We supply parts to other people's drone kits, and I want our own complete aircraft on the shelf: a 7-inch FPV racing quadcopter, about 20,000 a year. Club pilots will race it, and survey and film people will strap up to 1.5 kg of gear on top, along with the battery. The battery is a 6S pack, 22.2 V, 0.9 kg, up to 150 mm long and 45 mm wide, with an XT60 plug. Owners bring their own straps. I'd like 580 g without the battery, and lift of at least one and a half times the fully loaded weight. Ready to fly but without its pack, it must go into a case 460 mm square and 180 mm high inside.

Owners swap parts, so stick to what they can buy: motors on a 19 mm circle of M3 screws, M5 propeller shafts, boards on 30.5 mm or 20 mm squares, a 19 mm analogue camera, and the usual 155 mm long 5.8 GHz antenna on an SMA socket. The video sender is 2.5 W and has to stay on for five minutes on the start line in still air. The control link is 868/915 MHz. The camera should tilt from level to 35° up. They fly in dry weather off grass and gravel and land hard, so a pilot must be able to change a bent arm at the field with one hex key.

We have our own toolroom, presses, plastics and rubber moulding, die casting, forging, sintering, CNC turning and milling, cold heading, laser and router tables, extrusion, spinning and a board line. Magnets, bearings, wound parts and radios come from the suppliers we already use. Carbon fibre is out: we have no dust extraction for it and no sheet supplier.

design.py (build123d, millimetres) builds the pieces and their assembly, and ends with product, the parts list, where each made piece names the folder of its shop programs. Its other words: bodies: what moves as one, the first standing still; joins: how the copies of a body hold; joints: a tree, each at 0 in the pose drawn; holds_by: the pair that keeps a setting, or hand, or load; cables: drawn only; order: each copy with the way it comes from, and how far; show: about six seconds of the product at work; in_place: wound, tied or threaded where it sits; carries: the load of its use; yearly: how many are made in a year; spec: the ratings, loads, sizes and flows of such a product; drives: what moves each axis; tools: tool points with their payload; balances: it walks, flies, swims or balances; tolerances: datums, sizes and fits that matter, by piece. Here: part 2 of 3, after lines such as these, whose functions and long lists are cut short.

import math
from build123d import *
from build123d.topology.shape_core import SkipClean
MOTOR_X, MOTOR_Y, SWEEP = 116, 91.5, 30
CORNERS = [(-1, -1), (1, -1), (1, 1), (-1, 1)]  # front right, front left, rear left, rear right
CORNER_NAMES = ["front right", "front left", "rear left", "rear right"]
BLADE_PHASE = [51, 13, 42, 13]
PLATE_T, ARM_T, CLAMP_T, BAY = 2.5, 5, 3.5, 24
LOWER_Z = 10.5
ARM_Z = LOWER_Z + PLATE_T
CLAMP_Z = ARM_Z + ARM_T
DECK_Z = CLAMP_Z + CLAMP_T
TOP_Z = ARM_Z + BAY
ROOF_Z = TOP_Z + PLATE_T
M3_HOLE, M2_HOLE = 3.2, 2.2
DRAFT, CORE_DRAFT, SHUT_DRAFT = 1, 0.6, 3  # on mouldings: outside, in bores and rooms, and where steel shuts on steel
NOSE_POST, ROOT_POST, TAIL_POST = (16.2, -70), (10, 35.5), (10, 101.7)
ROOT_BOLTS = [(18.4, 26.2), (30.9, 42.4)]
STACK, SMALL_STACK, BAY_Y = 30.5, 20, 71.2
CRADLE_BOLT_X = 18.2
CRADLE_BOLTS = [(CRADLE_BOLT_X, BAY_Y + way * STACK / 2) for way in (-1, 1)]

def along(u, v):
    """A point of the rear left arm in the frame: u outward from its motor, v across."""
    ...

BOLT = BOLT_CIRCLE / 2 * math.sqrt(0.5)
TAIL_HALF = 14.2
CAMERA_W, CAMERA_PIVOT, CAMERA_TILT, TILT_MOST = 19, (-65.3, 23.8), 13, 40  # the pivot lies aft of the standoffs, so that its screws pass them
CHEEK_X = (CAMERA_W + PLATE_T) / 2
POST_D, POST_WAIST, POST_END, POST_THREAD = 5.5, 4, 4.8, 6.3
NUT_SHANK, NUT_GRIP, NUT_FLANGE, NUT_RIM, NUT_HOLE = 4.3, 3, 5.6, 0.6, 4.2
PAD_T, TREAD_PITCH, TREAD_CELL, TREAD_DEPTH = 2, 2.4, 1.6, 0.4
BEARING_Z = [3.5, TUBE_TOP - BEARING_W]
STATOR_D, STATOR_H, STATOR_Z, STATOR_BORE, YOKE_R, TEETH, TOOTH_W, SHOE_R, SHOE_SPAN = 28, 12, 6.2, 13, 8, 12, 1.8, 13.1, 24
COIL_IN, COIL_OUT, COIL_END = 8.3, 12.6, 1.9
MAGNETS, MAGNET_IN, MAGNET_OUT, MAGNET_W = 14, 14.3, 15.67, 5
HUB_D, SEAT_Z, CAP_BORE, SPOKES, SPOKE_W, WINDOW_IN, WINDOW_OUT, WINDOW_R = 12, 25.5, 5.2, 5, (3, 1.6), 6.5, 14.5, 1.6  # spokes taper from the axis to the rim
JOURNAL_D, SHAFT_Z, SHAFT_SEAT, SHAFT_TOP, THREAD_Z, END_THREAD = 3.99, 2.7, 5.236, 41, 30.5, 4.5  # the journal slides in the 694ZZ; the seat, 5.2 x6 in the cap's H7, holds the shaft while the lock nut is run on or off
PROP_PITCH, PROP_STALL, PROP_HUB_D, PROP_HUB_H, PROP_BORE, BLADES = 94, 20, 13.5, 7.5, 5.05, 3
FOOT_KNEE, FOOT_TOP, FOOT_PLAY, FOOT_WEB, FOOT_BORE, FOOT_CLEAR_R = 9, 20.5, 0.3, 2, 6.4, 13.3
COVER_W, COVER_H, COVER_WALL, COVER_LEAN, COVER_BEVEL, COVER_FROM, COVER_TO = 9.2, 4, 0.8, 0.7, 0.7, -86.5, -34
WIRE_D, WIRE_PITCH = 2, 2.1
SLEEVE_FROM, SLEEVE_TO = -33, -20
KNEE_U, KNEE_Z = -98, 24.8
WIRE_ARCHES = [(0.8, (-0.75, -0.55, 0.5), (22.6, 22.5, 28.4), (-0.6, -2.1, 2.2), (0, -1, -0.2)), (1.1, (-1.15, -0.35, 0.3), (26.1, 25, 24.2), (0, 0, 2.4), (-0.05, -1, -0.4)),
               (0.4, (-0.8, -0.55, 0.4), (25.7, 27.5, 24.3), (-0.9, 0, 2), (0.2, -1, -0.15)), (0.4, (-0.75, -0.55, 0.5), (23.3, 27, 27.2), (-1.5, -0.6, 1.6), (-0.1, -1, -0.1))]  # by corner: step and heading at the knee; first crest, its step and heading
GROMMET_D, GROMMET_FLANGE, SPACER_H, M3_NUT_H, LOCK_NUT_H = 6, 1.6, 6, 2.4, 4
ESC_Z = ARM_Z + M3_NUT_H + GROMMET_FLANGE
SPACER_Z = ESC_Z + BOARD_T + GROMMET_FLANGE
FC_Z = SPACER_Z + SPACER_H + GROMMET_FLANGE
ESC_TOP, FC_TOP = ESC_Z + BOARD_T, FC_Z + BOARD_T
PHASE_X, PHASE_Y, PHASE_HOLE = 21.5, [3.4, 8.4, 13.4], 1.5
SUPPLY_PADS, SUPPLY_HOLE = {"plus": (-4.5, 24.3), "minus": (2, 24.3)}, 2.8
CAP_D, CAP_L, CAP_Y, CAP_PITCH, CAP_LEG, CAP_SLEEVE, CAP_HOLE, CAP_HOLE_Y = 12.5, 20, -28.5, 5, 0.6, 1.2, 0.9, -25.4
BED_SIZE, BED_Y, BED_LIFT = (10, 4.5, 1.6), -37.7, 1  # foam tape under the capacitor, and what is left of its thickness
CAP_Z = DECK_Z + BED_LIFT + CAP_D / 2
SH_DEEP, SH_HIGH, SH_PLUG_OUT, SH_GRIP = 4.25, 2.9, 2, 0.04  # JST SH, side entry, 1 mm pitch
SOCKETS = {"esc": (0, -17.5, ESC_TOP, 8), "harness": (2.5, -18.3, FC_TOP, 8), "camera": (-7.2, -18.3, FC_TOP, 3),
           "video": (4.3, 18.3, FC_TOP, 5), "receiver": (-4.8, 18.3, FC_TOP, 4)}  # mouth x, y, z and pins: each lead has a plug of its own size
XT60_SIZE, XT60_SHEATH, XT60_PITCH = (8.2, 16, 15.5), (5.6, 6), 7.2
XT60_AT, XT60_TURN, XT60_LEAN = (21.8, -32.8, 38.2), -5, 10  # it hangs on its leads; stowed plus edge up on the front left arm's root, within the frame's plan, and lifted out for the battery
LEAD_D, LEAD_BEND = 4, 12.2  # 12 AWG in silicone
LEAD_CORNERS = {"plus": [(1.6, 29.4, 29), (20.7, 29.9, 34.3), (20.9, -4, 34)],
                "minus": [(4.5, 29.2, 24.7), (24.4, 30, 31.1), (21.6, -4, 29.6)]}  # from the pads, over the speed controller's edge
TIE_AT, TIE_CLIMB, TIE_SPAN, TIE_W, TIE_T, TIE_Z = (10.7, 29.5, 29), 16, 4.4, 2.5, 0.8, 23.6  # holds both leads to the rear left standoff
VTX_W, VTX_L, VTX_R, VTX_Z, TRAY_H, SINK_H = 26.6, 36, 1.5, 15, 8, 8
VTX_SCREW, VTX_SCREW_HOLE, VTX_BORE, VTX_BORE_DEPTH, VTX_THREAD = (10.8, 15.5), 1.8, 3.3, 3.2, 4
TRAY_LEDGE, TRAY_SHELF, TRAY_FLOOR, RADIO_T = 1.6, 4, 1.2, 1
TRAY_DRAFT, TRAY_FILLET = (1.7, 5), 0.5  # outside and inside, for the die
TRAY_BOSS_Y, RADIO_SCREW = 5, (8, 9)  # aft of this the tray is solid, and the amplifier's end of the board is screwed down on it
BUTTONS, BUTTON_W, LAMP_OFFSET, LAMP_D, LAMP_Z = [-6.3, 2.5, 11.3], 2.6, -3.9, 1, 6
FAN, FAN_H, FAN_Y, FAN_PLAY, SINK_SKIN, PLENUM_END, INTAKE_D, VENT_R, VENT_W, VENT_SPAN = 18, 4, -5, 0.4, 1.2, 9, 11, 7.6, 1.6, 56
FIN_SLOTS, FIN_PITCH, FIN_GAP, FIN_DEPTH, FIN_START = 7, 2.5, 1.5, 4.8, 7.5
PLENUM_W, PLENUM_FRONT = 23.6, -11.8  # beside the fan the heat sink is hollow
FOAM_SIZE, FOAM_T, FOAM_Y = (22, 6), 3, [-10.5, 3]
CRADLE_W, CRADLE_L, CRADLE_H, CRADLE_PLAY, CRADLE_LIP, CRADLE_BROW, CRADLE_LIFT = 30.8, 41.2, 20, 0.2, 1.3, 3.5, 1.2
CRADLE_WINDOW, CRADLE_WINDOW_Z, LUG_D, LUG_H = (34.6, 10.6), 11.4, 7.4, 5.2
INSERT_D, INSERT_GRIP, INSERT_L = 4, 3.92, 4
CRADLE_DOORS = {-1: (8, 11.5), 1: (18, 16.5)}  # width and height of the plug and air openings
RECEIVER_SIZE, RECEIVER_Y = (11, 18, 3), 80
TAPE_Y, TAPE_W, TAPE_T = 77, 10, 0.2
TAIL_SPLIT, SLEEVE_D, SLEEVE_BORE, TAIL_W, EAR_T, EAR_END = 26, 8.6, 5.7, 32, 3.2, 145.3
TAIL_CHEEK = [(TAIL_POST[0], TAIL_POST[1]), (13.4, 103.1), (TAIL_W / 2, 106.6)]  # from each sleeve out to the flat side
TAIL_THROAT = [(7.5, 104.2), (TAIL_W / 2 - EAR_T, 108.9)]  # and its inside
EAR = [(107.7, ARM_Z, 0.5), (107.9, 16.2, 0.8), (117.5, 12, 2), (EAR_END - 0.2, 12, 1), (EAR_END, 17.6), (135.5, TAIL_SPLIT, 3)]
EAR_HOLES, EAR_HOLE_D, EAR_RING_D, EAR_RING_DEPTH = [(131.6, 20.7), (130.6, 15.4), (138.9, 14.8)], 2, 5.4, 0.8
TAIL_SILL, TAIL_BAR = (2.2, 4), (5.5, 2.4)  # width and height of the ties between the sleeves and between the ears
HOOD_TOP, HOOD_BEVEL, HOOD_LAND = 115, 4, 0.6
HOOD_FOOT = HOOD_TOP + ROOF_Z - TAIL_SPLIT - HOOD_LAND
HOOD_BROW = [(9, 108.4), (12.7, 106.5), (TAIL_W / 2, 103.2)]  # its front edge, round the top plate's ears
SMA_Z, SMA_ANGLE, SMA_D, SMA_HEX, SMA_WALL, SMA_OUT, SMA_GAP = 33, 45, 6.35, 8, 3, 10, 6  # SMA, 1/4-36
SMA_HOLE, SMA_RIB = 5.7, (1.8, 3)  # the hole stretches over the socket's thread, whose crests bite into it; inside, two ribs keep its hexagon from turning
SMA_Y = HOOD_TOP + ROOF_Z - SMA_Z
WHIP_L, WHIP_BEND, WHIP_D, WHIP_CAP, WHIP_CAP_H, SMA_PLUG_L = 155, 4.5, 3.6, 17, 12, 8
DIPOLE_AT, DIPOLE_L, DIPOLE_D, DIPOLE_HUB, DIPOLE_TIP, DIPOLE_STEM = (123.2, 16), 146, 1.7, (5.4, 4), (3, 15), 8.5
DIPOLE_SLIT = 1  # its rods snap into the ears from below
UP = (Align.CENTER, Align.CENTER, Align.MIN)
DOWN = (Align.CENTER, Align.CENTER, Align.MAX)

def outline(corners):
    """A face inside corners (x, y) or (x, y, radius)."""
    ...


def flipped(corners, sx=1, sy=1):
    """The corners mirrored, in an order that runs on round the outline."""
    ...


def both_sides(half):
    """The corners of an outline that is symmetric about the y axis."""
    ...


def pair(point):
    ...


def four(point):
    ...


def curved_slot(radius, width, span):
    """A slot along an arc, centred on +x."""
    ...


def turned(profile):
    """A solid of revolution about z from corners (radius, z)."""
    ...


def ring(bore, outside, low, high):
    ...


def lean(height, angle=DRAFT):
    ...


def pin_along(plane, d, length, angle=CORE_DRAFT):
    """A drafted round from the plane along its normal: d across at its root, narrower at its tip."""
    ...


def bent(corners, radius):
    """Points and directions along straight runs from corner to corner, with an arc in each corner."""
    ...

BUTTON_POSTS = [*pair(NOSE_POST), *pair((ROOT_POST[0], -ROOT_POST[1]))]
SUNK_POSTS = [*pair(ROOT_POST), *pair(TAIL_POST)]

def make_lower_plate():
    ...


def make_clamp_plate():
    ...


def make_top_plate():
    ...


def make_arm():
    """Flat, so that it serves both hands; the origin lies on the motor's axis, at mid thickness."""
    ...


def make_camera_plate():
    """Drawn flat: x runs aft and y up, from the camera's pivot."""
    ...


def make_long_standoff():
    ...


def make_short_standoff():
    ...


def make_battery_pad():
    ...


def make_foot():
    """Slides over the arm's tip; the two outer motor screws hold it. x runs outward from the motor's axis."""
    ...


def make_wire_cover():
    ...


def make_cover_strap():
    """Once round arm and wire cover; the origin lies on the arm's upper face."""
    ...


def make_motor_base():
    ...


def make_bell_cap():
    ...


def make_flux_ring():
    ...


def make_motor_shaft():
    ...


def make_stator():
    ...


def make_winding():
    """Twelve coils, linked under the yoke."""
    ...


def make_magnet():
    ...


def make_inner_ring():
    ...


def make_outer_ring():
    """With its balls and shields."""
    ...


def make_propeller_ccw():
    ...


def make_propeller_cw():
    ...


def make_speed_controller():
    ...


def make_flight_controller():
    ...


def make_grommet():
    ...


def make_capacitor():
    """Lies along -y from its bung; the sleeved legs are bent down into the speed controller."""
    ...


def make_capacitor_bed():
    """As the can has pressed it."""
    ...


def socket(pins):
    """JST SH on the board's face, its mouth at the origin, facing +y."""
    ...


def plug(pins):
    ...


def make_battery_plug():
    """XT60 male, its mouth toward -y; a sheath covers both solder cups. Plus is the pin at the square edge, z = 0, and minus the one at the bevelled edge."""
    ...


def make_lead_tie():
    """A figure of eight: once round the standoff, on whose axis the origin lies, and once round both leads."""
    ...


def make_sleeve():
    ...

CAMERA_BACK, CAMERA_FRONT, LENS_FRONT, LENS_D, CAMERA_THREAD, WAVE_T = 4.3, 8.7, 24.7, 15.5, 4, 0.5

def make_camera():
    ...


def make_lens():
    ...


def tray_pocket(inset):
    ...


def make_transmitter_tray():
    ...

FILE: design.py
def fan_pocket():
    half = (FAN + FAN_PLAY) / 2
    return outline(both_sides([(half, FAN_Y - half, 1.6), (half, PLENUM_FRONT, 0.5), (PLENUM_W / 2, PLENUM_FRONT, 1.6), (PLENUM_W / 2, PLENUM_END, 1.6)]))


def fan_vents():
    with BuildSketch(mode=Mode.PRIVATE) as vents:
        with Locations((0, FAN_Y)):
            Circle(INTAKE_D / 2)
            with PolarLocations(0, 4, 45):
                add(curved_slot(VENT_R, VENT_W, VENT_SPAN))
    return vents.sketch


def make_transmitter_sink():
    """The fan draws air from above and blows it aft between the fins."""
    with BuildPart() as sink:
        with BuildSketch():
            RectangleRounded(VTX_W, VTX_L, VTX_R)
            add(fan_vents(), mode=Mode.SUBTRACT)
        extrude(amount=SINK_H)
        extrude(fan_pocket(), SINK_H - SINK_SKIN, mode=Mode.SUBTRACT)
        with BuildSketch(Plane.XY.offset(SINK_H)):
            with Locations((0, FIN_START + VTX_L / 2)):
                with GridLocations(FIN_PITCH, 1, FIN_SLOTS, 1):
                    SlotOverall(VTX_L, FIN_GAP, rotation=90)
        extrude(amount=-FIN_DEPTH, mode=Mode.SUBTRACT)
        with Locations(four(VTX_SCREW)):
            Cylinder(0.8, VTX_THREAD, align=UP, mode=Mode.SUBTRACT)
            Cylinder(0.625, VTX_THREAD + 1.5, align=UP, mode=Mode.SUBTRACT)
    return sink.part


SHIELD_Y, SHIELD_SIZE, RADIO_PLUG_Y, RADIO_COAX_Y, RADIO_COAX_Z = 12, (12, 5, 2), -VTX_L / 2 - 1.5, VTX_L / 2 + 4, 2.2


def make_radio_board():
    """With its amplifier's shield, its plugged supply socket and its plugged MMCX socket."""
    with BuildPart() as radio:
        extrude(tray_pocket(lean(TRAY_H - TRAY_SHELF, TRAY_DRAFT[1]) + TRAY_FILLET), RADIO_T)
        with Locations(pair(RADIO_SCREW)):
            Cylinder(VTX_SCREW_HOLE / 2, RADIO_T, align=UP, mode=Mode.SUBTRACT)
        with Locations((0, SHIELD_Y, RADIO_T)):
            Box(*SHIELD_SIZE, align=UP)
        with Locations((0, RADIO_PLUG_Y, RADIO_T)):
            Box(6, 7, 2.8, align=(Align.CENTER, Align.MIN, Align.MIN))
        with Locations(Plane((0, RADIO_COAX_Y, RADIO_COAX_Z), z_dir=(0, 1, 0))):
            Cylinder(1.6, 7, align=DOWN)
        with Locations((0, -3, RADIO_T)):
            Box(6, 6, 1, align=UP)
    return radio.part


def make_button():
    with BuildPart() as button:
        Box(3, BUTTON_W - 0.2, 2.8, align=(Align.MAX, Align.CENTER, Align.MIN))
        with Locations((0, 0, 0.7)):
            Box(0.7, 1.8, 1.2, align=(Align.MIN, Align.CENTER, Align.MIN))
    return button.part


def make_thermal_pad():
    with BuildPart() as pad:
        Box(*SHIELD_SIZE[:2], 1.2, align=UP)
    return pad.part


def make_fan():
    with BuildPart() as fan:
        with BuildSketch():
            RectangleRounded(FAN, FAN, 2)
            Circle(FAN / 2 - 0.6, mode=Mode.SUBTRACT)
        extrude(amount=FAN_H)
        Cylinder(3.8, FAN_H - 0.6, align=UP)
        with PolarLocations(FAN / 4, 3):
            Box(FAN / 2 - 0.4, 1, 0.5, align=UP)
        with PolarLocations(5.7, 7):
            with Locations((0, 0, 2.1)):
                Box(4.6, 3, 0.4, rotation=(40, 0, 0))
    return fan.part


def make_foam():
    with BuildPart() as foam:
        with BuildSketch():
            RectangleRounded(*FOAM_SIZE, 1)
        extrude(amount=FOAM_T)
    return foam.part


CRADLE_ROOM = VTX_Z + TRAY_H + SINK_H - ARM_Z
CRADLE_LUGS = [p for x, y in CRADLE_BOLTS for p in pair((x, y - BAY_Y))]


def cradle_hollows():
    """The room for the transmitter, and the bores of the lugs."""
    room = Pos(0, 0, CRADLE_ROOM) * outline(four((VTX_W / 2 + CRADLE_PLAY, VTX_L / 2 + CRADLE_PLAY)))
    bores = [pin_along(Plane((*p, 0)), d + 2 * lean(depth, CORE_DRAFT), depth) for p in CRADLE_LUGS for d, depth in ((M3_HOLE, LUG_H), (INSERT_GRIP, INSERT_L + 0.4))]
    return [extrude(room, -CRADLE_ROOM, taper=-CORE_DRAFT, mode=Mode.PRIVATE), *bores]


def cradle_door(way):
    """Front or rear opening, wider at its foot."""
    width, height = CRADLE_DOORS[way]
    return outline(both_sides([(width / 2 + lean(height, SHUT_DRAFT), 0), (width / 2, height, 1)]))


def cradle_window(side, reach):
    """From the room outward through one side wall."""
    start = Plane((side * VTX_W / 2, 0, CRADLE_WINDOW_Z), x_dir=(0, 1, 0), z_dir=(side, 0, 0))
    return extrude(start * outline([(*p, 2.2) for p in four((CRADLE_WINDOW[0] / 2, CRADLE_WINDOW[1] / 2))]), reach, taper=-DRAFT, mode=Mode.PRIVATE)


def make_cradle():
    """Goes over the transmitter from above; its lip presses the case down on the foam."""
    with BuildPart() as cradle:
        with BuildSketch(Plane.XY.offset(CRADLE_LIFT)):
            RectangleRounded(CRADLE_W, CRADLE_L, 1)
        extrude(amount=CRADLE_H - CRADLE_LIFT, taper=DRAFT)
        for _, y in CRADLE_BOLTS:
            with BuildSketch(Plane.XY.offset(CRADLE_LIFT)) as lugs:
                with Locations((0, y - BAY_Y)):
                    SlotCenterToCenter(2 * CRADLE_BOLT_X, LUG_D)
                    Rectangle(CRADLE_W - 2 * CRADLE_LIP, LUG_D, mode=Mode.SUBTRACT)
            extrude(amount=LUG_H - CRADLE_LIFT, taper=DRAFT)
            extrude(lugs.sketch, -CRADLE_LIFT)
        add(cradle_hollows(), mode=Mode.SUBTRACT)
        with BuildSketch(Plane.XY.offset(CRADLE_ROOM)):
            with Locations((0, (CRADLE_BROW - CRADLE_LIP) / 2)):
                Rectangle(VTX_W - 2 * CRADLE_LIP, VTX_L - CRADLE_LIP - CRADLE_BROW)
        extrude(amount=CRADLE_H - CRADLE_ROOM, taper=-DRAFT, mode=Mode.SUBTRACT)
        add([cradle_window(side, CRADLE_W - VTX_W) for side in (-1, 1)], mode=Mode.SUBTRACT)
        for way in CRADLE_DOORS:
            extrude(Plane.XZ.offset(-way * CRADLE_L / 2) * cradle_door(way), CRADLE_L - VTX_L, both=True, mode=Mode.SUBTRACT)
    return cradle.part


def make_receiver():
    with BuildPart() as receiver:
        Box(*RECEIVER_SIZE, align=DOWN)
        fillet(receiver.edges().filter_by(Axis.Y), 0.8)
    return receiver.part


def make_tape():
    """Once round top plate and receiver; the origin lies under the plate."""
    loop = lambda t: outline(both_sides([(RECEIVER_SIZE[0] / 2 + t / 4, -RECEIVER_SIZE[2] - t), (TAIL_HALF + t, -0.7 * t - 0.01), (TAIL_HALF + t, PLATE_T + t)]))
    with BuildPart() as tape:
        with BuildSketch(Plane.XZ):
            add(loop(TAPE_T))
            add(loop(0), mode=Mode.SUBTRACT)
        extrude(amount=TAPE_W / 2, both=True)
    return tape.part


# ---------------------------------------------------------------- tail: x and z as in the frame, y from the rear standoffs
def from_posts(corners, k):
    return [tuple(v - TAIL_POST[1] * (i == k) for i, v in enumerate(c)) for c in corners]


def tail_face(corners, z):
    return Pos(0, 0, z) * outline(from_posts(corners, 1))


def sleeve_planes(way):
    """On the seam between the tiers, up for 1 and down for -1."""
    return [Plane((x, 0, TAIL_SPLIT), z_dir=(0, 0, way)) for x, _ in pair(TAIL_POST)]


def sleeve_bores(way, length):
    return [pin_along(plane, SLEEVE_BORE + 2 * lean(length, CORE_DRAFT), length) for plane in sleeve_planes(way)]


def ear_holes(side):
    """Three spare holes, and the control antenna's eye with its ring and slit."""
    inner, (eye,) = TAIL_W / 2 - EAR_T, from_posts([DIPOLE_AT], 0)
    pin = lambda p, d, depth: pin_along(Plane((side * TAIL_W / 2, *p), x_dir=(0, 1, 0), z_dir=(-side, 0, 0)), d + 2 * lean(depth, CORE_DRAFT), depth)
    slit = outline(both_sides([(DIPOLE_SLIT, -4.5), (DIPOLE_SLIT / 2, -3), (DIPOLE_SLIT / 2, 0)]))
    slit = Solid.extrude(Plane((side * inner, *eye), x_dir=(0, 1, 0), z_dir=(1, 0, 0)) * slit, (side * EAR_T, 0, 0))
    return [*(pin(p, EAR_HOLE_D, EAR_T) for p in from_posts(EAR_HOLES, 0)), pin(eye, DIPOLE_D, EAR_T), pin(eye, EAR_RING_D, EAR_RING_DEPTH), slit]


def make_tail_lower():
    """Two sleeves and two ears, open between them; the ears hold the control antenna."""
    half, front, depth = TAIL_W / 2, TAIL_POST[1] - SLEEVE_D, TAIL_SPLIT - LOWER_Z
    plan = TAIL_CHEEK + [(half, EAR_END + 1), (half - EAR_T, EAR_END + 1)] + TAIL_THROAT[::-1]
    with BuildPart() as tail:
        for side in (-1, 1):
            extrude(tail_face(flipped(plan, side), TAIL_SPLIT), -depth, taper=CORE_DRAFT)
        add([pin_along(plane, SLEEVE_D, depth) for plane in sleeve_planes(-1)])
        with BuildSketch(Plane.XY.offset(ARM_Z + TAIL_SILL[1])):
            Rectangle(2 * TAIL_POST[0], TAIL_SILL[0])
        extrude(amount=-TAIL_SILL[1], taper=DRAFT)
        extrude(tail_face(both_sides([(half - 1, HOOD_FOOT - TAIL_BAR[0]), (half - 1, HOOD_FOOT)]), TAIL_SPLIT), -TAIL_BAR[1], taper=DRAFT)
        with BuildSketch(Plane.YZ):
            add(outline(from_posts([(front, ARM_Z), *EAR, (front, TAIL_SPLIT)], 0)))
        extrude(amount=TAIL_W, both=True, mode=Mode.INTERSECT)
        add([*sleeve_bores(-1, TAIL_SPLIT - ARM_Z), *ear_holes(-1), *ear_holes(1)], mode=Mode.SUBTRACT)
    return tail.part


def sma_plane(y0=0):
    """On the hood's sloping face, z along the antenna."""
    return Plane((0, SMA_Y - y0, SMA_Z), x_dir=(1, 0, 0), z_dir=(0, math.cos(math.radians(SMA_ANGLE)), math.sin(math.radians(SMA_ANGLE))))


def hood_facet(side):
    """The plane of the bevel between slope and side, which runs out where the side meets the ear."""
    corners = [(TAIL_W / 2, HOOD_FOOT, TAIL_SPLIT + HOOD_LAND), (TAIL_W / 2 - HOOD_BEVEL, HOOD_TOP, ROOF_Z), (TAIL_W / 2, HOOD_TOP - HOOD_BEVEL, ROOF_Z)]
    a, b, c = (Vector(side * x, y, z) for x, y, z in from_posts(corners, 1))
    return Plane(a, z_dir=(b - a).cross(c - a) * side)


def hood_room():
    """Open below and toward the front."""
    plan = [(TAIL_THROAT[0][0], TAIL_POST[1]), *TAIL_THROAT, (TAIL_W / 2 - EAR_T, HOOD_FOOT)]
    with BuildPart(mode=Mode.PRIVATE) as room:
        extrude(tail_face(both_sides(plan), TAIL_SPLIT), TOP_Z - TAIL_SPLIT, taper=DRAFT)
        for plane, wall in ((sma_plane(TAIL_POST[1]), SMA_WALL), (hood_facet(-1), PLATE_T), (hood_facet(1), PLATE_T)):
            split(bisect_by=plane.offset(-wall), keep=Keep.BOTTOM)
    return room.part


def make_tail_upper():
    """A hollow hood on two sleeves: its sides lie flush with the ears, and its slope carries the SMA socket."""
    face, seat, (rib, rib_high) = sma_plane(TAIL_POST[1]), SMA_HEX / 2 + 0.1, SMA_RIB
    with BuildPart(mode=Mode.PRIVATE) as ribs:
        for side in (-1, 1):
            plan = [(seat, HOOD_BROW[0][1] + 1), (seat + rib, HOOD_BROW[0][1] + 1), (seat + rib, HOOD_FOOT - SMA_WALL), (seat, HOOD_FOOT - SMA_WALL)]
            extrude(tail_face(flipped(plan, side), TOP_Z), TAIL_SPLIT - TOP_Z, taper=CORE_DRAFT)
        split(bisect_by=face.offset(-SMA_WALL - rib_high), keep=Keep.TOP)
        split(bisect_by=face.offset(-SMA_WALL / 2), keep=Keep.BOTTOM)
    with BuildPart() as tail:
        extrude(tail_face(both_sides([TAIL_THROAT[0], *TAIL_CHEEK, (TAIL_W / 2, HOOD_FOOT)]), TAIL_SPLIT), ROOF_Z - TAIL_SPLIT, taper=CORE_DRAFT)
        for plane in (face, hood_facet(-1), hood_facet(1)):
            split(bisect_by=plane, keep=Keep.BOTTOM)
        extrude(tail_face(both_sides([(TAIL_W / 2, TAIL_POST[1] - SLEEVE_D), *HOOD_BROW[::-1]]), TOP_Z), PLATE_T, taper=-DRAFT, mode=Mode.SUBTRACT)
        add(hood_room(), mode=Mode.SUBTRACT)
        add([*(pin_along(plane, SLEEVE_D, TOP_Z - TAIL_SPLIT) for plane in sleeve_planes(1)), *ribs.solids()])
        add(sleeve_bores(1, TOP_Z - TAIL_SPLIT), mode=Mode.SUBTRACT)
        with Locations(face):
            Cylinder(SMA_HOLE / 2, SMA_WALL, align=DOWN, mode=Mode.SUBTRACT)
    return tail.part


def make_sma_socket():
    with BuildPart() as part:
        with BuildSketch(Plane.XY.offset(-SMA_WALL)):
            RegularPolygon(SMA_HEX / 2, 6, major_radius=False, rotation=30)
        extrude(amount=-3)
        add(turned([(0, -SMA_WALL - 8), (1.7, -SMA_WALL - 8), (1.7, -SMA_WALL), (SMA_D / 2, -SMA_WALL), (SMA_D / 2, SMA_OUT), (0, SMA_OUT)]))
    return part.part


def make_sma_plug():
    with BuildPart() as part:
        add(hex_nut(SMA_D, SMA_HEX, SMA_GAP + 2, SMA_GAP + SMA_PLUG_L))
        add(ring(SMA_D, SMA_HEX - 0.2, SMA_GAP, SMA_GAP + 2))
        with Locations((0, 0, SMA_OUT)):
            Cylinder(SMA_D / 2, SMA_GAP + SMA_PLUG_L - SMA_OUT, align=UP)
    return part.part


def make_video_antenna():
    start, knee = SMA_GAP + SMA_PLUG_L, 28
    end = SMA_GAP + WHIP_L - knee
    with BuildPart() as whip:
        add(turned([(0, start), (2.9, start), (2.9, start + 4), (2.6, start + 10), (2.2, start + 10.5), (2.2, knee + 1, 0.3), (0, knee + 1)]))
        add(Pos(0, 0, knee) * Rot(WHIP_BEND, 0, 0) * turned([(0, 0), (WHIP_D / 2, 0), (WHIP_D / 2, end - WHIP_CAP_H - 4), (2.6, end - WHIP_CAP_H - 4, 0.4), (2.9, end - WHIP_CAP_H),
                                                             (WHIP_CAP / 2, end - WHIP_CAP_H, 1), (WHIP_CAP / 2, end, 1.2), (0, end)]))
    return whip.part


def make_control_antenna():
    """A T dipole along x, its feed toward -y."""
    tip, length = DIPOLE_TIP
    shoulder = TAIL_W / 2 - EAR_T - 0.1
    half = [(DIPOLE_HUB[0] / 2, 4), (DIPOLE_HUB[1] / 2, shoulder), (DIPOLE_D / 2, shoulder), (DIPOLE_D / 2, DIPOLE_L / 2 - length), (tip / 2, DIPOLE_L / 2 - length + 1), (tip / 2, DIPOLE_L / 2, 1), (0, DIPOLE_L / 2)]
    with BuildPart() as dipole:
        add(Rot(0, 90, 0) * turned(flipped(half, sy=-1) + half))
        with Locations(Plane.XZ):
            Cone(2.4, 1.2, DIPOLE_STEM, align=UP)
    return dipole.part


# ---------------------------------------------------------------- standard parts
def screw(d, length, head, key, depth):
    """head: corners from the shank round to the axis; key: across the flats of its socket."""
    with BuildPart() as part:
        add(turned([(0, -length), (0.38 * d, -length), (d / 2, 0.12 * d - length), *head]))
        with BuildSketch(Plane.XY.offset(head[-1][1])):
            RegularPolygon(key / 2, 6, major_radius=False)
        extrude(amount=-depth, mode=Mode.SUBTRACT)
    return part.part


def button_screw(d, length):
    r, h, key = {3: (2.85, 1.65, 2), 2.5: (2.35, 1.4, 1.5)}[d]
    return screw(d, length, [(d / 2, 0), (r, 0), (r, 0.2 * h), (0.68 * r, h, 0.9 * h), (0, h)], key, 0.65 * h)


def sunk_screw(length):
    return screw(3, length, [(1.5, -1.86), (3.36, 0), (0, 0)], 2, 1.2)


def cap_screw(length):
    return screw(1.6, length, [(0.8, 0), (1.5, 0), (1.5, 1.6, 0.15), (0, 1.6)], 1.5, 0.8)


def make_camera_screw():
    with BuildPart() as part:
        add(turned([(0, -6), (0.75, -6), (1, -5.75), (1, 0), (2, 0), (2, 1.6, 0.9), (0, 1.6)]))
        with Locations((0, 0, 1.6)):
            with PolarLocations(0, 2, 0, 180):
                Box(2, 0.45, 0.9, align=DOWN, mode=Mode.SUBTRACT)
    return part.part


def hex_nut(d, flats, low, high):
    with BuildPart(mode=Mode.PRIVATE) as nut:
        with BuildSketch(Plane.XY.offset(low)):
            RegularPolygon(flats / 2, 6, major_radius=False)
        extrude(amount=high - low)
        add(turned([(d / 2, low), (flats / 2, low), (0.6 * flats, low + 0.06 * flats), (0.6 * flats, high - 0.06 * flats), (flats / 2, high), (d / 2, high)]), mode=Mode.INTERSECT)
    return nut.part


def make_prop_nut():
    with BuildPart() as nut:
        add(hex_nut(5, 8, 1, 5.2))
        add(turned([(2.5, 0), (5.9, 0), (5.9, 0.9), (3.9, 2), (3.8, 7, 0.9), (2.5, 7)]))
    return nut.part


def make_lock_nut():
    with BuildPart() as nut:
        add(hex_nut(3, 5.5, 0, 2.8))
        add(turned([(1.5, 2.8), (2.7, 2.8), (2.7, LOCK_NUT_H, 0.5), (1.5, LOCK_NUT_H)]))
    return nut.part


def make_press_nut():
    return turned([(1.5, -NUT_GRIP), (NUT_SHANK / 2 - 0.2, -NUT_GRIP), (NUT_SHANK / 2, 0.4 - NUT_GRIP), (NUT_SHANK / 2, 0), (NUT_FLANGE / 2, 0), (NUT_FLANGE / 2, NUT_RIM, 0.2), (1.5, NUT_RIM)])


# ---------------------------------------------------------------- places
def station(k, z=0):
    """On motor k's axis, x outward along its arm."""
    sx, sy = CORNERS[k]
    return Location((sx * MOTOR_X, sy * MOTOR_Y, z), math.degrees(math.atan2(sy * math.sin(math.radians(SWEEP)), sx * math.cos(math.radians(SWEEP)))))


def rotor(k, z=0):
    sx, sy = CORNERS[k]
    return Location((sx * MOTOR_X, sy * MOTOR_Y, CLAMP_Z + z), BLADE_PHASE[k])


def socket_place(name):
    x, y, z, _ = SOCKETS[name]
    return Location((x, y, z), 0 if y > 0 else 180)


MOTORS = range(4)
INVERT = Rot(180, 0, 0)
CAMERA = Pos(0, *CAMERA_PIVOT) * Rot(-CAMERA_TILT, 0, 0)
VTX = Pos(0, BAY_Y, VTX_Z)
XT60 = Location(XT60_AT, XT60_TURN) * Rot(0, 180 + XT60_LEAN, 0)
STACK_BOLTS = four((STACK / 2, STACK / 2))
NUT_BOLTS = [p for bolt in ROOT_BOLTS for p in four(bolt)]
LONG_POSTS = [*pair(NOSE_POST), *pair(TAIL_POST)]
LUG_BOLTS = [p for bolt in CRADLE_BOLTS for p in pair(bolt)]
HARNESS = ["esc", "harness"]

if __name__ == "__main__":
    arm, clamp_plate, camera_plate, foot, cover, sleeve = make_arm(), make_clamp_plate(), make_camera_plate(), make_foot(), make_wire_cover(), make_sleeve()
    long_post, short_post, press_nut, grommet, foam, button = make_long_standoff(), make_short_standoff(), make_press_nut(), make_grommet(), make_foam(), make_button()
    base, stator, winding, inner, outer = make_motor_base(), make_stator(), make_winding(), make_inner_ring(), make_outer_ring()
    cap, flux_ring, shaft, magnet, prop_nut = make_bell_cap(), make_flux_ring(), make_motor_shaft(), make_magnet(), make_prop_nut()
    cw, ccw = make_propeller_cw(), make_propeller_ccw()
    m3 = {length: button_screw(3, length) for length in (8, 10, 12, 16, 25)}
    sunk, shaft_screw, case_screw, camera_screw = sunk_screw(8), button_screw(2.5, 4), cap_screw(8), make_camera_screw()
    o_ring, washer, nut, spacer = Solid.make_torus(2.5, 0.5), ring(2.7, 6, 0, 0.5), hex_nut(3, 5.5, 0, M3_NUT_H), ring(M3_HOLE, 5, 0, SPACER_H)
    insert, wave_washer, lock_nut = ring(3, INSERT_D, -INSERT_L, 0), ring(2.2, 5, 0, WAVE_T), make_lock_nut()
    sockets, plugs = ({name: make(size[-1]) for name, size in SOCKETS.items()} for make in (socket, plug))
    board_screw, cover_strap = cap_screw(4), make_cover_strap()
    under = lambda p: Pos(*p, LOWER_Z) * INVERT
    assembly = Compound(children=[
        Pos(0, 0, LOWER_Z) * make_lower_plate(),  # Lower plate-1
        *[station(k, ARM_Z + ARM_T / 2) * Rot(180 * (k % 2), 0, 0) * arm for k in MOTORS],  # Arm
        *[Location((0, 0, CLAMP_Z), turn) * clamp_plate for turn in (180, 0)],  # Clamp plate
        *[Pos(*p, DECK_Z) * press_nut for p in NUT_BOLTS],  # Press nut
        *[under(p) * m3[12] for p in NUT_BOLTS],  # Arm screw, nylon patch
        *[Pos(*p, DECK_Z) * short_post for p in four(ROOT_POST)],  # Short standoff

        *[under(p) * m3[16] for p in four(ROOT_POST)],  # Root screw, nylon patch
        *[Pos(*p, ARM_Z) * long_post for p in LONG_POSTS],  # Long standoff
        *[under(p) * m3[8] for p in LONG_POSTS + LUG_BOLTS],  # Frame screw
        *[Pos(*p, ROOF_Z) * m3[8] for p in BUTTON_POSTS],  # Frame screw
        *[Pos(*p, ROOF_Z - 0.09) * sunk for p in SUNK_POSTS],  # Sunk screw
        Pos(0, 0, TOP_Z) * make_top_plate(),  # Top plate-1
        Pos(0, 0, ROOF_Z) * make_battery_pad(),  # Battery pad-1
        *[Plane.YZ.location * Pos(*CAMERA_PIVOT, side * CHEEK_X) * camera_plate for side in (-1, 1)],  # Camera plate
        CAMERA * make_camera(),  # Camera-1
        CAMERA * make_lens(),  # Camera lens-1
        *[CAMERA * Rot(0, side * 90, 0) * Pos(0, 0, CHEEK_X + PLATE_T / 2) * wave_washer for side in (-1, 1)],  # Camera washer
        *[CAMERA * Rot(0, side * 90, 0) * Pos(0, 0, CHEEK_X + PLATE_T / 2 + WAVE_T) * camera_screw for side in (-1, 1)],  # Camera screw
        *[station(k) * foot for k in MOTORS],  # Foot
        *[station(k, CLAMP_Z + COVER_H / 2) * Pos(COVER_FROM, 0) * cover for k in MOTORS],  # Wire cover
        *[station(k, CLAMP_Z) * Pos((COVER_FROM + COVER_TO) / 2, 0) * cover_strap for k in MOTORS],  # Cover strap
        *[station(k, CLAMP_Z + COVER_H / 2) * Pos(SLEEVE_FROM, 0) * sleeve for k in MOTORS],  # Wire sleeve
        *[station(k, CLAMP_Z) * base for k in MOTORS],  # Motor base
        *[station(k, ARM_Z) * Pos(-BOLT, v) * INVERT * m3[8] for k in MOTORS for v in (-BOLT, BOLT)],  # Motor screw, nylon patch
        *[station(k, ARM_Z - FOOT_WEB) * Pos(BOLT, v) * INVERT * m3[10] for k in MOTORS for v in (-BOLT, BOLT)],  # Foot screw, nylon patch
        *[station(k, CLAMP_Z) * stator for k in MOTORS],  # Stator
        *[station(k, CLAMP_Z) * winding for k in MOTORS],  # Stator winding
        *[station(k, CLAMP_Z + z) * outer for k in MOTORS for z in BEARING_Z],  # Bearing outer ring
        *[rotor(k, z) * inner for k in MOTORS for z in BEARING_Z],  # Bearing inner ring
        *[rotor(k) * shaft for k in MOTORS],  # Motor shaft
        *[rotor(k) * cap for k in MOTORS],  # Bell cap
        *[rotor(k) * flux_ring for k in MOTORS],  # Rotor flux ring
        *[rotor(k) * Rot(0, 0, n * 360 / MAGNETS) * magnet for k in MOTORS for n in range(MAGNETS)],  # Magnet
        *[rotor(k, (SHAFT_Z + BEARING_Z[0]) / 2) * o_ring for k in MOTORS],  # Shaft O-ring
        *[rotor(k, SHAFT_Z - 0.5) * washer for k in MOTORS],  # Shaft washer
        *[rotor(k, SHAFT_Z - 0.5) * INVERT * shaft_screw for k in MOTORS],  # Shaft screw, thread lock
        *[rotor(k, SEAT_Z) * cw for k in (0, 2)],  # Propeller CW
        *[rotor(k, SEAT_Z) * ccw for k in (1, 3)],  # Propeller CCW
        *[rotor(k, SEAT_Z + PROP_HUB_H) * prop_nut for k in MOTORS],  # Prop nut
        *[under(p) * m3[25] for p in STACK_BOLTS],  # Stack screw
        *[Pos(*p, ARM_Z) * nut for p in STACK_BOLTS],  # Stack nut
        *[Pos(*p, FC_TOP + GROMMET_FLANGE) * lock_nut for p in STACK_BOLTS],  # Stack lock nut
        *[Pos(*p, z) * grommet for z in (ESC_Z, FC_Z) for p in STACK_BOLTS],  # Grommet
        *[Pos(*p, SPACER_Z) * spacer for p in STACK_BOLTS],  # Stack spacer
        Pos(0, 0, ESC_Z) * make_speed_controller(),  # Speed controller-1
        Pos(0, 0, FC_Z) * make_flight_controller(),  # Flight controller-1
        Pos(0, CAP_Y, CAP_Z) * make_capacitor(),  # Capacitor-1
        Pos(0, BED_Y, DECK_Z) * make_capacitor_bed(),  # Capacitor bed-1
        *[socket_place(name) * sockets["esc"] for name in HARNESS],  # Eight way socket
        *[socket_place(name) * plugs["esc"] for name in HARNESS],  # Eight way plug
        socket_place("video") * sockets["video"],  # Five way socket-1
        socket_place("video") * plugs["video"],  # Five way plug-1
        socket_place("receiver") * sockets["receiver"],  # Four way socket-1
        socket_place("receiver") * plugs["receiver"],  # Four way plug-1
        socket_place("camera") * sockets["camera"],  # Three way socket-1
        socket_place("camera") * plugs["camera"],  # Three way plug-1
        XT60 * make_battery_plug(),  # Battery plug-1
        Pos(*ROOT_POST, TIE_Z) * make_lead_tie(),  # Lead tie-1
        *[Pos(0, BAY_Y + y, ARM_Z) * foam for y in FOAM_Y],  # Transmitter foam
        VTX * make_transmitter_tray(),  # Transmitter tray-1
        VTX * Pos(0, 0, TRAY_SHELF) * make_radio_board(),  # Transmitter module-1
        *[VTX * Pos(*p, TRAY_SHELF + RADIO_T) * board_screw for p in pair(RADIO_SCREW)],  # Module screw
        *[VTX * Pos(VTX_W / 2 - 0.6, y, TRAY_SHELF + RADIO_T) * button for y in BUTTONS],  # Transmitter button
        VTX * Pos(0, SHIELD_Y, TRAY_SHELF + RADIO_T + SHIELD_SIZE[2]) * make_thermal_pad(),  # Thermal pad-1
        VTX * Pos(0, 0, TRAY_H) * make_transmitter_sink(),  # Transmitter heat sink-1
        VTX * Pos(0, FAN_Y, TRAY_H + SINK_H - SINK_SKIN - FAN_H) * make_fan(),  # Fan-1
        *[VTX * Pos(*p, VTX_BORE_DEPTH) * INVERT * case_screw for p in four(VTX_SCREW)],  # Case screw
        Pos(0, BAY_Y, ARM_Z) * make_cradle(),  # Transmitter cradle-1
        *[Pos(*p, ARM_Z) * INVERT * insert for p in LUG_BOLTS],  # Cradle insert
        Pos(0, RECEIVER_Y, TOP_Z) * make_receiver(),  # Receiver-1
        Pos(0, TAPE_Y, TOP_Z) * make_tape(),  # Receiver tape-1
        Pos(0, TAIL_POST[1]) * make_tail_lower(),  # Tail mount lower-1
        Pos(0, TAIL_POST[1]) * make_tail_upper(),  # Tail mount upper-1
        sma_plane().location * make_sma_socket(),  # SMA socket-1
        sma_plane().location * make_sma_plug(),  # Antenna plug-1
        sma_plane().location * make_video_antenna(),  # Video antenna-1
        Pos(0, *DIPOLE_AT) * make_control_antenna(),  # Control antenna-1
    ])


# ---------------------------------------------------------------- product
def copies(name, numbers):
    return [f"{name}-{n}" for n in (range(1, numbers + 1) if isinstance(numbers, int) else numbers)]


def of_motor(k, name, count=1):
    return copies(name, range(k * count + 1, (k + 1) * count + 1))


def prop_of(k):
    return f"Propeller {'CCW' if k % 2 else 'CW'}-{k // 2 + 1}"


def thread(d, pitch, start, end, male=False):
    return {"male": male, "d": d, "pitch": pitch, "from": start, "to": end}


def made(folder, material, finish, **more):
    return {"folder": folder, "material": material, "finish": finish, **more}


def bought(name, finish, material=None, grams=None, **more):
    return {"bought": name, "finish": finish, **({"material": material} if material else {}), **({"grams": grams} if grams else {}), **more}


def wire(d, colour, *stations):
    """stations: (point, direction) on the frame, or (point, direction, body)."""
    return {"d": d, "finish": f"{colour} plastic", "through": [[s[2] if len(s) > 2 else "frame", list(s[0]), list(s[1])] for s in stations]}


def motor_wire(k, n):
    """Phase n of motor k: from the winding through sleeve and cover, then in an arch to its pad."""
    sx, sy = CORNERS[k]
    v, level = (n - 1) * WIRE_PITCH, CLAMP_Z + COVER_H / 2
    point = lambda x, y, z: (sx * x, sy * y, z)
    arm_point = lambda u, z: point(*along(u, v), z)
    inward = lambda rise=0: point(-math.cos(math.radians(SWEEP)), -math.sin(math.radians(SWEEP)), rise)
    knee_step, knee_heading, first, step, heading = WIRE_ARCHES[k]
    crest = [a + n * b for a, b in zip(first, step)]
    return wire(WIRE_D, "black", (arm_point(-11.5, CLAMP_Z + STATOR_Z - COIL_END - 0.6), inward(-0.6)), (arm_point(SLEEVE_TO + 1, level), inward()), (arm_point(COVER_FROM, level), inward()),
                (arm_point(KNEE_U, KNEE_Z + n * knee_step), point(*knee_heading)), (point(*crest), point(*heading)), (point(PHASE_X, PHASE_Y[2 - n], ESC_TOP), point(-0.15, -0.7, -1)))


def pin(name, n, out=0):
    """Where wire n leaves a plug, or a point so far behind it."""
    x, y, z, pins = SOCKETS[name]
    return x + n - (pins - 1) / 2, y + math.copysign(SH_PLUG_OUT + out, y), z + SH_HIGH / 2


def twisted(name, colours, corners, end, body="frame"):
    """Three or four wires from a plug, laid round each other along the corners; at the place end they lie side by side again."""
    lay = {3: [(-0.5, -0.3), (0, 0.6), (0.5, -0.3)], 4: [(-0.9, 0), (-0.2, 0.6), (0.2, -0.6), (0.9, 0)]}[len(colours)]
    middle = (len(colours) - 1) / 2
    points, ways = zip(*bent([pin(name, middle), *corners, end.position], 5))
    core = Wire([Edge.make_spline([a, b], tangents=[u, v]) for a, b, u, v in zip(points, points[1:], ways, ways[1:])])
    steps, sections = round(core.length / 2), [Plane(points[0], x_dir=(1, 0, 0), z_dir=ways[0])]
    for k in range(1, steps + 1):
        way, side = core % (k / steps), sections[-1].x_dir
        sections.append(Plane(core @ (k / steps), x_dir=side - way * side.dot(way), z_dir=way))
    twist = math.degrees(math.atan2(sections[-1].y_dir.X, sections[-1].x_dir.X)) + 360 * round(core.length / 35)
    ease = lambda share: (1 - math.cos(math.pi * min(share, 1))) / 2
    wires = []
    for n, colour in enumerate(colours):
        flat = Vector(n - middle, 0)
        run = [section.from_local_coords((flat + (Vector(lay[n]) - flat) * ease(min(k, steps - k) / 5)).rotate(Axis.Z, twist * ease(k / steps))) for k, section in enumerate(sections)]
        wires.append(wire(0.9, colour, (run[0], ways[0]), *[(at, (b - a).normalized()) for a, at, b in zip(run, run[1:], run[2:])], (run[-1], ways[-1], body)))
    return wires


def battery_lead(pole, colour, way):
    behind = lambda out: (XT60 * Pos(0, XT60_SIZE[1] / 2 + XT60_SHEATH[1] + out, (XT60_SIZE[2] + way * XT60_PITCH) / 2)).position
    return wire(LEAD_D, colour, *bent([(*SUPPLY_PADS[pole], ESC_TOP), *LEAD_CORNERS[pole], behind(2), behind(0)], LEAD_BEND))


def harness_wire(n, colour):
    low, high = pin("esc", n), pin("harness", n)
    return wire(0.9, colour, *bent([low, (low[0], high[1] - 3, low[2]), pin("harness", n, 3), high], 2.9))


def video_wire(n, colour):
    end = Vector(n - 2, BAY_Y + RADIO_PLUG_Y, VTX_Z + TRAY_SHELF + RADIO_T + 1.4)
    return wire(0.9, colour, *bent([pin("video", n), pin("video", n, 2), (n - 1.5, 36, 34), (n - 2, 44, end.Z + 2), end], 4))


CARBON = "phenolic laminate"
FRAME_ALLOY = "aluminium 7075-T6"
TPU = "TPU"
WEAVE, BLACK, ANODISED, DARK_STEEL = "#343436 plastic", "#222224 plastic", "#1e1e20 anodised", "blackened steel"
STATOR_UNIT, BEARING_UNIT = "2812 wound brushless motor stator, 12 slots, 1150 KV, 6S 50 A, sensorless", "694ZZ ball bearing 4x11x4"
CAMERA_UNIT, RADIO_UNIT, WHIP_UNIT = "19 mm analog low-light FPV camera 1200 TVL 5 V 0.5 W", "5.8 GHz 2.5 W video transmitter module 7-36 V", "5.8 GHz antenna 155 mm with SMA plug"
post_threads = lambda length: [thread(3, 0.5, [0, 0, 0], [0, 0, POST_THREAD]), thread(3, 0.5, [0, 0, length], [0, 0, length - POST_THREAD])]
ABOVE, BELOW = [0, 0, 1], [0, 0, -1]
put = lambda names, way=ABOVE, travel=30: {"put": [names] if isinstance(names, str) else names, "from": way, "travel": travel}
SMA_WAY = list(sma_plane().z_dir)
WAYS = {"Three": 3, "Four": 4, "Five": 5, "Eight": 8}
FC_SOCKETS = ["Eight way socket-2", "Five way socket-1", "Four way socket-1", "Three way socket-1"]


def motor_steps(k):
    one = lambda name: of_motor(k, name)
    rings = lambda n: [of_motor(k, f"Bearing {side} ring", 2)[n] for side in ("outer", "inner")]
    outward = list((station(k) * Pos(1, 0)).position - station(k).position)
    # Once its glue has cured, each bell is balanced on its journal to G6.3, with putty between the magnets
    return [{"group": f"bell {k + 1}", "steps": [{"put": one("Bell cap")}, put(one("Motor shaft"), BELOW, 45), put(one("Rotor flux ring"), BELOW), put(of_motor(k, "Magnet", MAGNETS), BELOW)]},
            {"group": f"motor {k + 1}", "steps": [{"put": one("Motor base")}, put(rings(0), BELOW), put(rings(1)), put(one("Stator") + one("Stator winding")), put(f"@bell {k + 1}"),
                                                  put(one("Shaft O-ring"), BELOW), put(one("Shaft washer"), BELOW), put(one("Shaft screw, thread lock"), BELOW)]},
            put(one("Foot"), outward), put(f"@motor {k + 1}"), put(of_motor(k, "Motor screw, nylon patch", 2) + of_motor(k, "Foot screw, nylon patch", 2), BELOW), put(one("Wire cover")), {"put": one("Cover strap"), "in_place": "tied"}, put(one("Wire sleeve"))]


product = {
    "name": "7-inch FPV racing quadcopter",
    "yearly": 20000,
    "pieces": {
        "Lower plate": made("lower_plate", FRAME_ALLOY, "#343436 anodised"),
        "Clamp plate": made("clamp_plate", CARBON, WEAVE),
        "Top plate": made("top_plate", CARBON, "#47474a plastic"),
        "Arm": made("arm", FRAME_ALLOY, "#2c2c2e anodised"),
        "Camera plate": made("camera_plate", CARBON, WEAVE),
        "Long standoff": made("long_standoff", "aluminium 6061-T6", ANODISED, threads=post_threads(BAY)),
        "Short standoff": made("short_standoff", "aluminium 6061-T6", ANODISED, threads=post_threads(TOP_Z - DECK_Z)),
        "Battery pad": made("battery_pad", "rubber EPDM", "#303032 plastic"),
        "Foot": made("foot", TPU, BLACK),
        "Wire cover": made("wire_cover", "PC", "#38363a plastic"),
        "Motor base": made("motor_base", "aluminium 6061-T6", "aluminium"),
        "Bell cap": made("bell_cap", "aluminium 7075-T6", "aluminium"),
        "Rotor flux ring": made("flux_ring", "mild steel S235", "#1e1e20 paint"),
        "Motor shaft": made("motor_shaft", "stainless steel 420", "stainless steel"),
        "Propeller CW": made("propeller_cw", "PC", "#69666a plastic"),
        "Propeller CCW": made("propeller_ccw", "PC", "#69666a plastic"),
        "Speed controller": made("speed_controller", "FR4", BLACK),
        "Flight controller": made("flight_controller", "FR4", BLACK),
        "Transmitter tray": made("transmitter_tray", "aluminium A380", "#1e1e20 paint"),
        "Transmitter heat sink": made("transmitter_sink", "aluminium 6061-T6", ANODISED),
        "Transmitter foam": made("transmitter_foam", "foam", "dark grey plastic"),
        "Transmitter cradle": made("cradle", TPU, BLACK),
        "Tail mount lower": made("tail_lower", TPU, BLACK),
        "Tail mount upper": made("tail_upper", TPU, BLACK),
        "Stator": bought(STATOR_UNIT, "steel", "electrical steel M270-35A", 19),
        "Stator winding": bought(STATOR_UNIT, "copper", "copper", 14),
        "Magnet": bought("N52SH arc magnet 12 x 5 x 1.4", "nickel", "neodymium", 0.63),
        "Bearing outer ring": bought(BEARING_UNIT, "steel", "bearing steel 100Cr6", 1.3),
        "Bearing inner ring": bought(BEARING_UNIT, "steel", "bearing steel 100Cr6", 0.4),
        "Shaft O-ring": {"bought": "ORING 4x1"},
        "Shaft washer": bought("ISO7089 M2.5", "brass"),
        "Shaft screw, thread lock": bought("ISO7380 M2.5x4", DARK_STEEL),
        "Prop nut": bought("DIN 6926 M5 flanged nylon-insert lock nut", "zinc steel", "steel", 1.9, threads=[thread(5, 0.8, [0, 0, 0], [0, 0, 7])]),
        "Press nut": bought("M3 knurled press nut 4.3 x 3", "steel", "stainless steel 304", 0.25, threads=[thread(3, 0.5, [0, 0, -NUT_GRIP], [0, 0, NUT_RIM])]),
        "Frame screw": bought("ISO7380 M3x8", DARK_STEEL),
        "Motor screw, nylon patch": bought("ISO7380 M3x8", DARK_STEEL),
        "Foot screw, nylon patch": bought("ISO7380 M3x10", DARK_STEEL),
        "Arm screw, nylon patch": bought("ISO7380 M3x12", DARK_STEEL),
        "Root screw, nylon patch": bought("ISO7380 M3x16", DARK_STEEL),
        "Stack screw": bought("ISO7380 M3x25", DARK_STEEL),
        "Sunk screw": bought("ISO10642 M3x8", DARK_STEEL),
        "Camera screw": bought("ISO7045 M2x6", DARK_STEEL),
        "Camera washer": bought("DIN137 M2", DARK_STEEL),
        "Case screw": bought("ISO4762 M1.6x8", DARK_STEEL),
        "Module screw": bought("ISO4762 M1.6x4", DARK_STEEL),
        "Cradle insert": {"bought": "INSERT M3x4"},
        "Stack nut": bought("ISO4032 M3", DARK_STEEL),
        "Stack lock nut": bought("ISO10511 M3", DARK_STEEL),
        "Stack spacer": bought("nylon spacer M3 5 x 6", BLACK, "PA6", 0.1),
        "Grommet": bought("silicone damping grommet M3 for a 4 mm hole", BLACK, "silicone", 0.1),
        "Wire sleeve": bought("heat-shrink sleeve 5 x 13", BLACK, "rubber", 0.1),
        "Cover strap": bought("hook-and-loop strap 16 x 60 with an adhesive patch", BLACK, "fabric", 0.3),
        "Capacitor": bought("low-ESR electrolytic capacitor 1000 uF 35 V 12.5 x 20 with sleeved legs", BLACK, "aluminium", 3.8),
        "Capacitor bed": bought("double-sided foam tape 10 x 4.5 x 1.6", "dark grey plastic", "foam", 0.05),
        **{f"{word} way socket": bought(f"JST SH socket SM0{pins}B-SRSS-TB", "#e6dfc8 plastic", "PA6", 0.025 * pins) for word, pins in WAYS.items()},
        **{f"{word} way plug": bought(f"JST SH plug SHR-0{pins}V", "white plastic", "PA6", 0.1) for word, pins in WAYS.items()},
        "Battery plug": bought("XT60H battery plug 60 A with insulating sheath", BLACK, "PA6", 4),
        "Lead tie": bought("cable tie 2.5 x 100", BLACK, "PA6", 0.15),
        "Camera": bought(CAMERA_UNIT, BLACK, "ABS", 8, threads=[thread(2, 0.4, [side * CAMERA_W / 2, 0, 0], [side * (CAMERA_W / 2 - CAMERA_THREAD), 0, 0]) for side in (-1, 1)]),
        "Camera lens": bought(CAMERA_UNIT, "#3a2c30 plastic", "glass", 0.25),
        "Transmitter module": bought(RADIO_UNIT, "green plastic", "FR4", 4),
        "Transmitter button": bought(RADIO_UNIT, "steel", "steel", 0.05),
        "Thermal pad": bought("thermal pad 12 x 5 x 1.2", "grey plastic", "silicone", 0.2),
        "Fan": bought("fan 18 x 18 x 4, 5 V 0.4 W", BLACK, "PBT-GF30", 1.5),
        "Receiver": bought("868/915 MHz control receiver 5 V 0.3 W in heat-shrink", BLACK, "FR4", 1.2),
        "Receiver tape": bought("cloth tape 10 mm", BLACK, "fabric", 0.2),
        "SMA socket": bought("SMA bulkhead socket on an MMCX lead", "gold", "brass", 2.5, threads=[thread(SMA_D, 0.706, [0, 0, SMA_OUT], [0, 0, 0], male=True)]),
        "Antenna plug": bought(WHIP_UNIT, "gold", "brass", 2.5, threads=[thread(SMA_D, 0.706, [0, 0, SMA_GAP], [0, 0, SMA_OUT])]),
        "Video antenna": bought(WHIP_UNIT, BLACK, "ABS", 8),
        "Control antenna": bought("915 MHz T dipole antenna with U.FL lead", BLACK, "TPE", 3),
    },
    "bodies": {
        "frame": ["Lower plate-1"],
        "camera": ["Camera-1", "Camera lens-1", *copies("Camera screw", 2), *copies("Camera washer", 2)],
        **{f"{name} rotor": [prop_of(k), *of_motor(k, "Magnet", MAGNETS), *of_motor(k, "Bearing inner ring", 2),
                             *[f"{piece}-{k + 1}" for piece in ("Motor shaft", "Bell cap", "Rotor flux ring", "Shaft O-ring", "Shaft washer", "Shaft screw, thread lock", "Prop nut")]] for k, name in enumerate(CORNER_NAMES)},
    },
    # The shaft slides through the bearings' inner rings, which its step and its O-ring preload; with its screw out, a bell draws off by hand
    "joins": [
        *[[f"Press nut-{n + 1}", f"Clamp plate-{1 + (y > 0)}", "press"] for n, (_, y) in enumerate(NUT_BOLTS)],
        *[[a, f"{b}-{k + 1}", how] for k in MOTORS for name, count, b, how in [
            ("Bearing outer ring", 2, "Motor base", "press"), ("Stator", 1, "Motor base", "glue"), ("Motor shaft", 1, "Bell cap", "press"),
            ("Rotor flux ring", 1, "Bell cap", "glue"), ("Magnet", MAGNETS, "Rotor flux ring", "glue"), ("Cover strap", 1, "Arm", "tie"), ("Cover strap", 1, "Wire cover", "glue")] for a in of_motor(k, name, count)],
        ["Battery pad-1", "Top plate-1", "glue"], ["Receiver-1", "Top plate-1", "glue"], ["Receiver tape-1", "Top plate-1", "glue"],
        *[[foam_, "Lower plate-1", "glue"] for foam_ in copies("Transmitter foam", 2)], ["Fan-1", "Transmitter heat sink-1", "glue"], ["Thermal pad-1", "Transmitter module-1", "glue"],
        ["Capacitor-1", "Speed controller-1", "solder"], ["Capacitor bed-1", "Clamp plate-1", "glue"], ["Capacitor-1", "Capacitor bed-1", "glue"],
        ["Eight way socket-1", "Speed controller-1", "solder"], *[[socket_, "Flight controller-1", "solder"] for socket_ in FC_SOCKETS],
        *[[socket_.replace("socket", "plug"), socket_, "press"] for socket_ in ["Eight way socket-1", *FC_SOCKETS]],
        ["Lead tie-1", "Short standoff-3", "tie"],
        *[[insert_, "Transmitter cradle-1", "press"] for insert_ in copies("Cradle insert", 4)],
        ["SMA socket-1", "Tail mount upper-1", "press"],
        ["Control antenna-1", "Tail mount lower-1", "snap"],  # its rods pass the slits, which spring apart
    ],
    "joints": [
        *[{"name": f"{name} propeller", "type": "hinge", "on": "frame", "moves": f"{name} rotor", "at": [sx * MOTOR_X, sy * MOTOR_Y, CLAMP_Z + STATOR_Z + STATOR_H / 2], "axis": [0, 0, 1]}
          for name, (sx, sy) in zip(CORNER_NAMES, CORNERS)],
        {"name": "camera tilt", "type": "hinge", "on": "frame", "moves": "camera", "at": [0, *CAMERA_PIVOT], "axis": [-1, 0, 0], "range": [-CAMERA_TILT, TILT_MOST - CAMERA_TILT],
         "holds_by": ["Camera-1", "Camera plate-1"]},  # clamped by the two screws, which are eased to set it
    ],
    # Direct drive, 0.0083 N m/A: 34 A at 80% throttle and 17,600 rpm; 50 A at full throttle without the speed cap, which is the controller's rating.
    "drives": [{"joint": f"{name} propeller", "by": [f"Stator-{k + 1}", f"Rotor flux ring-{k + 1}"], "rated": 0.28, "peak": 0.41, "speed": 17600 * 6} for k, name in enumerate(CORNER_NAMES)],
    "tools": [{"on": "Battery pad-1", "at": [0, 0, ROOF_Z + PAD_T], "payload_kg": 1.5}],
    "carries": [{"on": ["Battery pad-1"], "newtons": 24}],  # a 0.9 kg pack and the 1.5 kg load
    "balances": True,
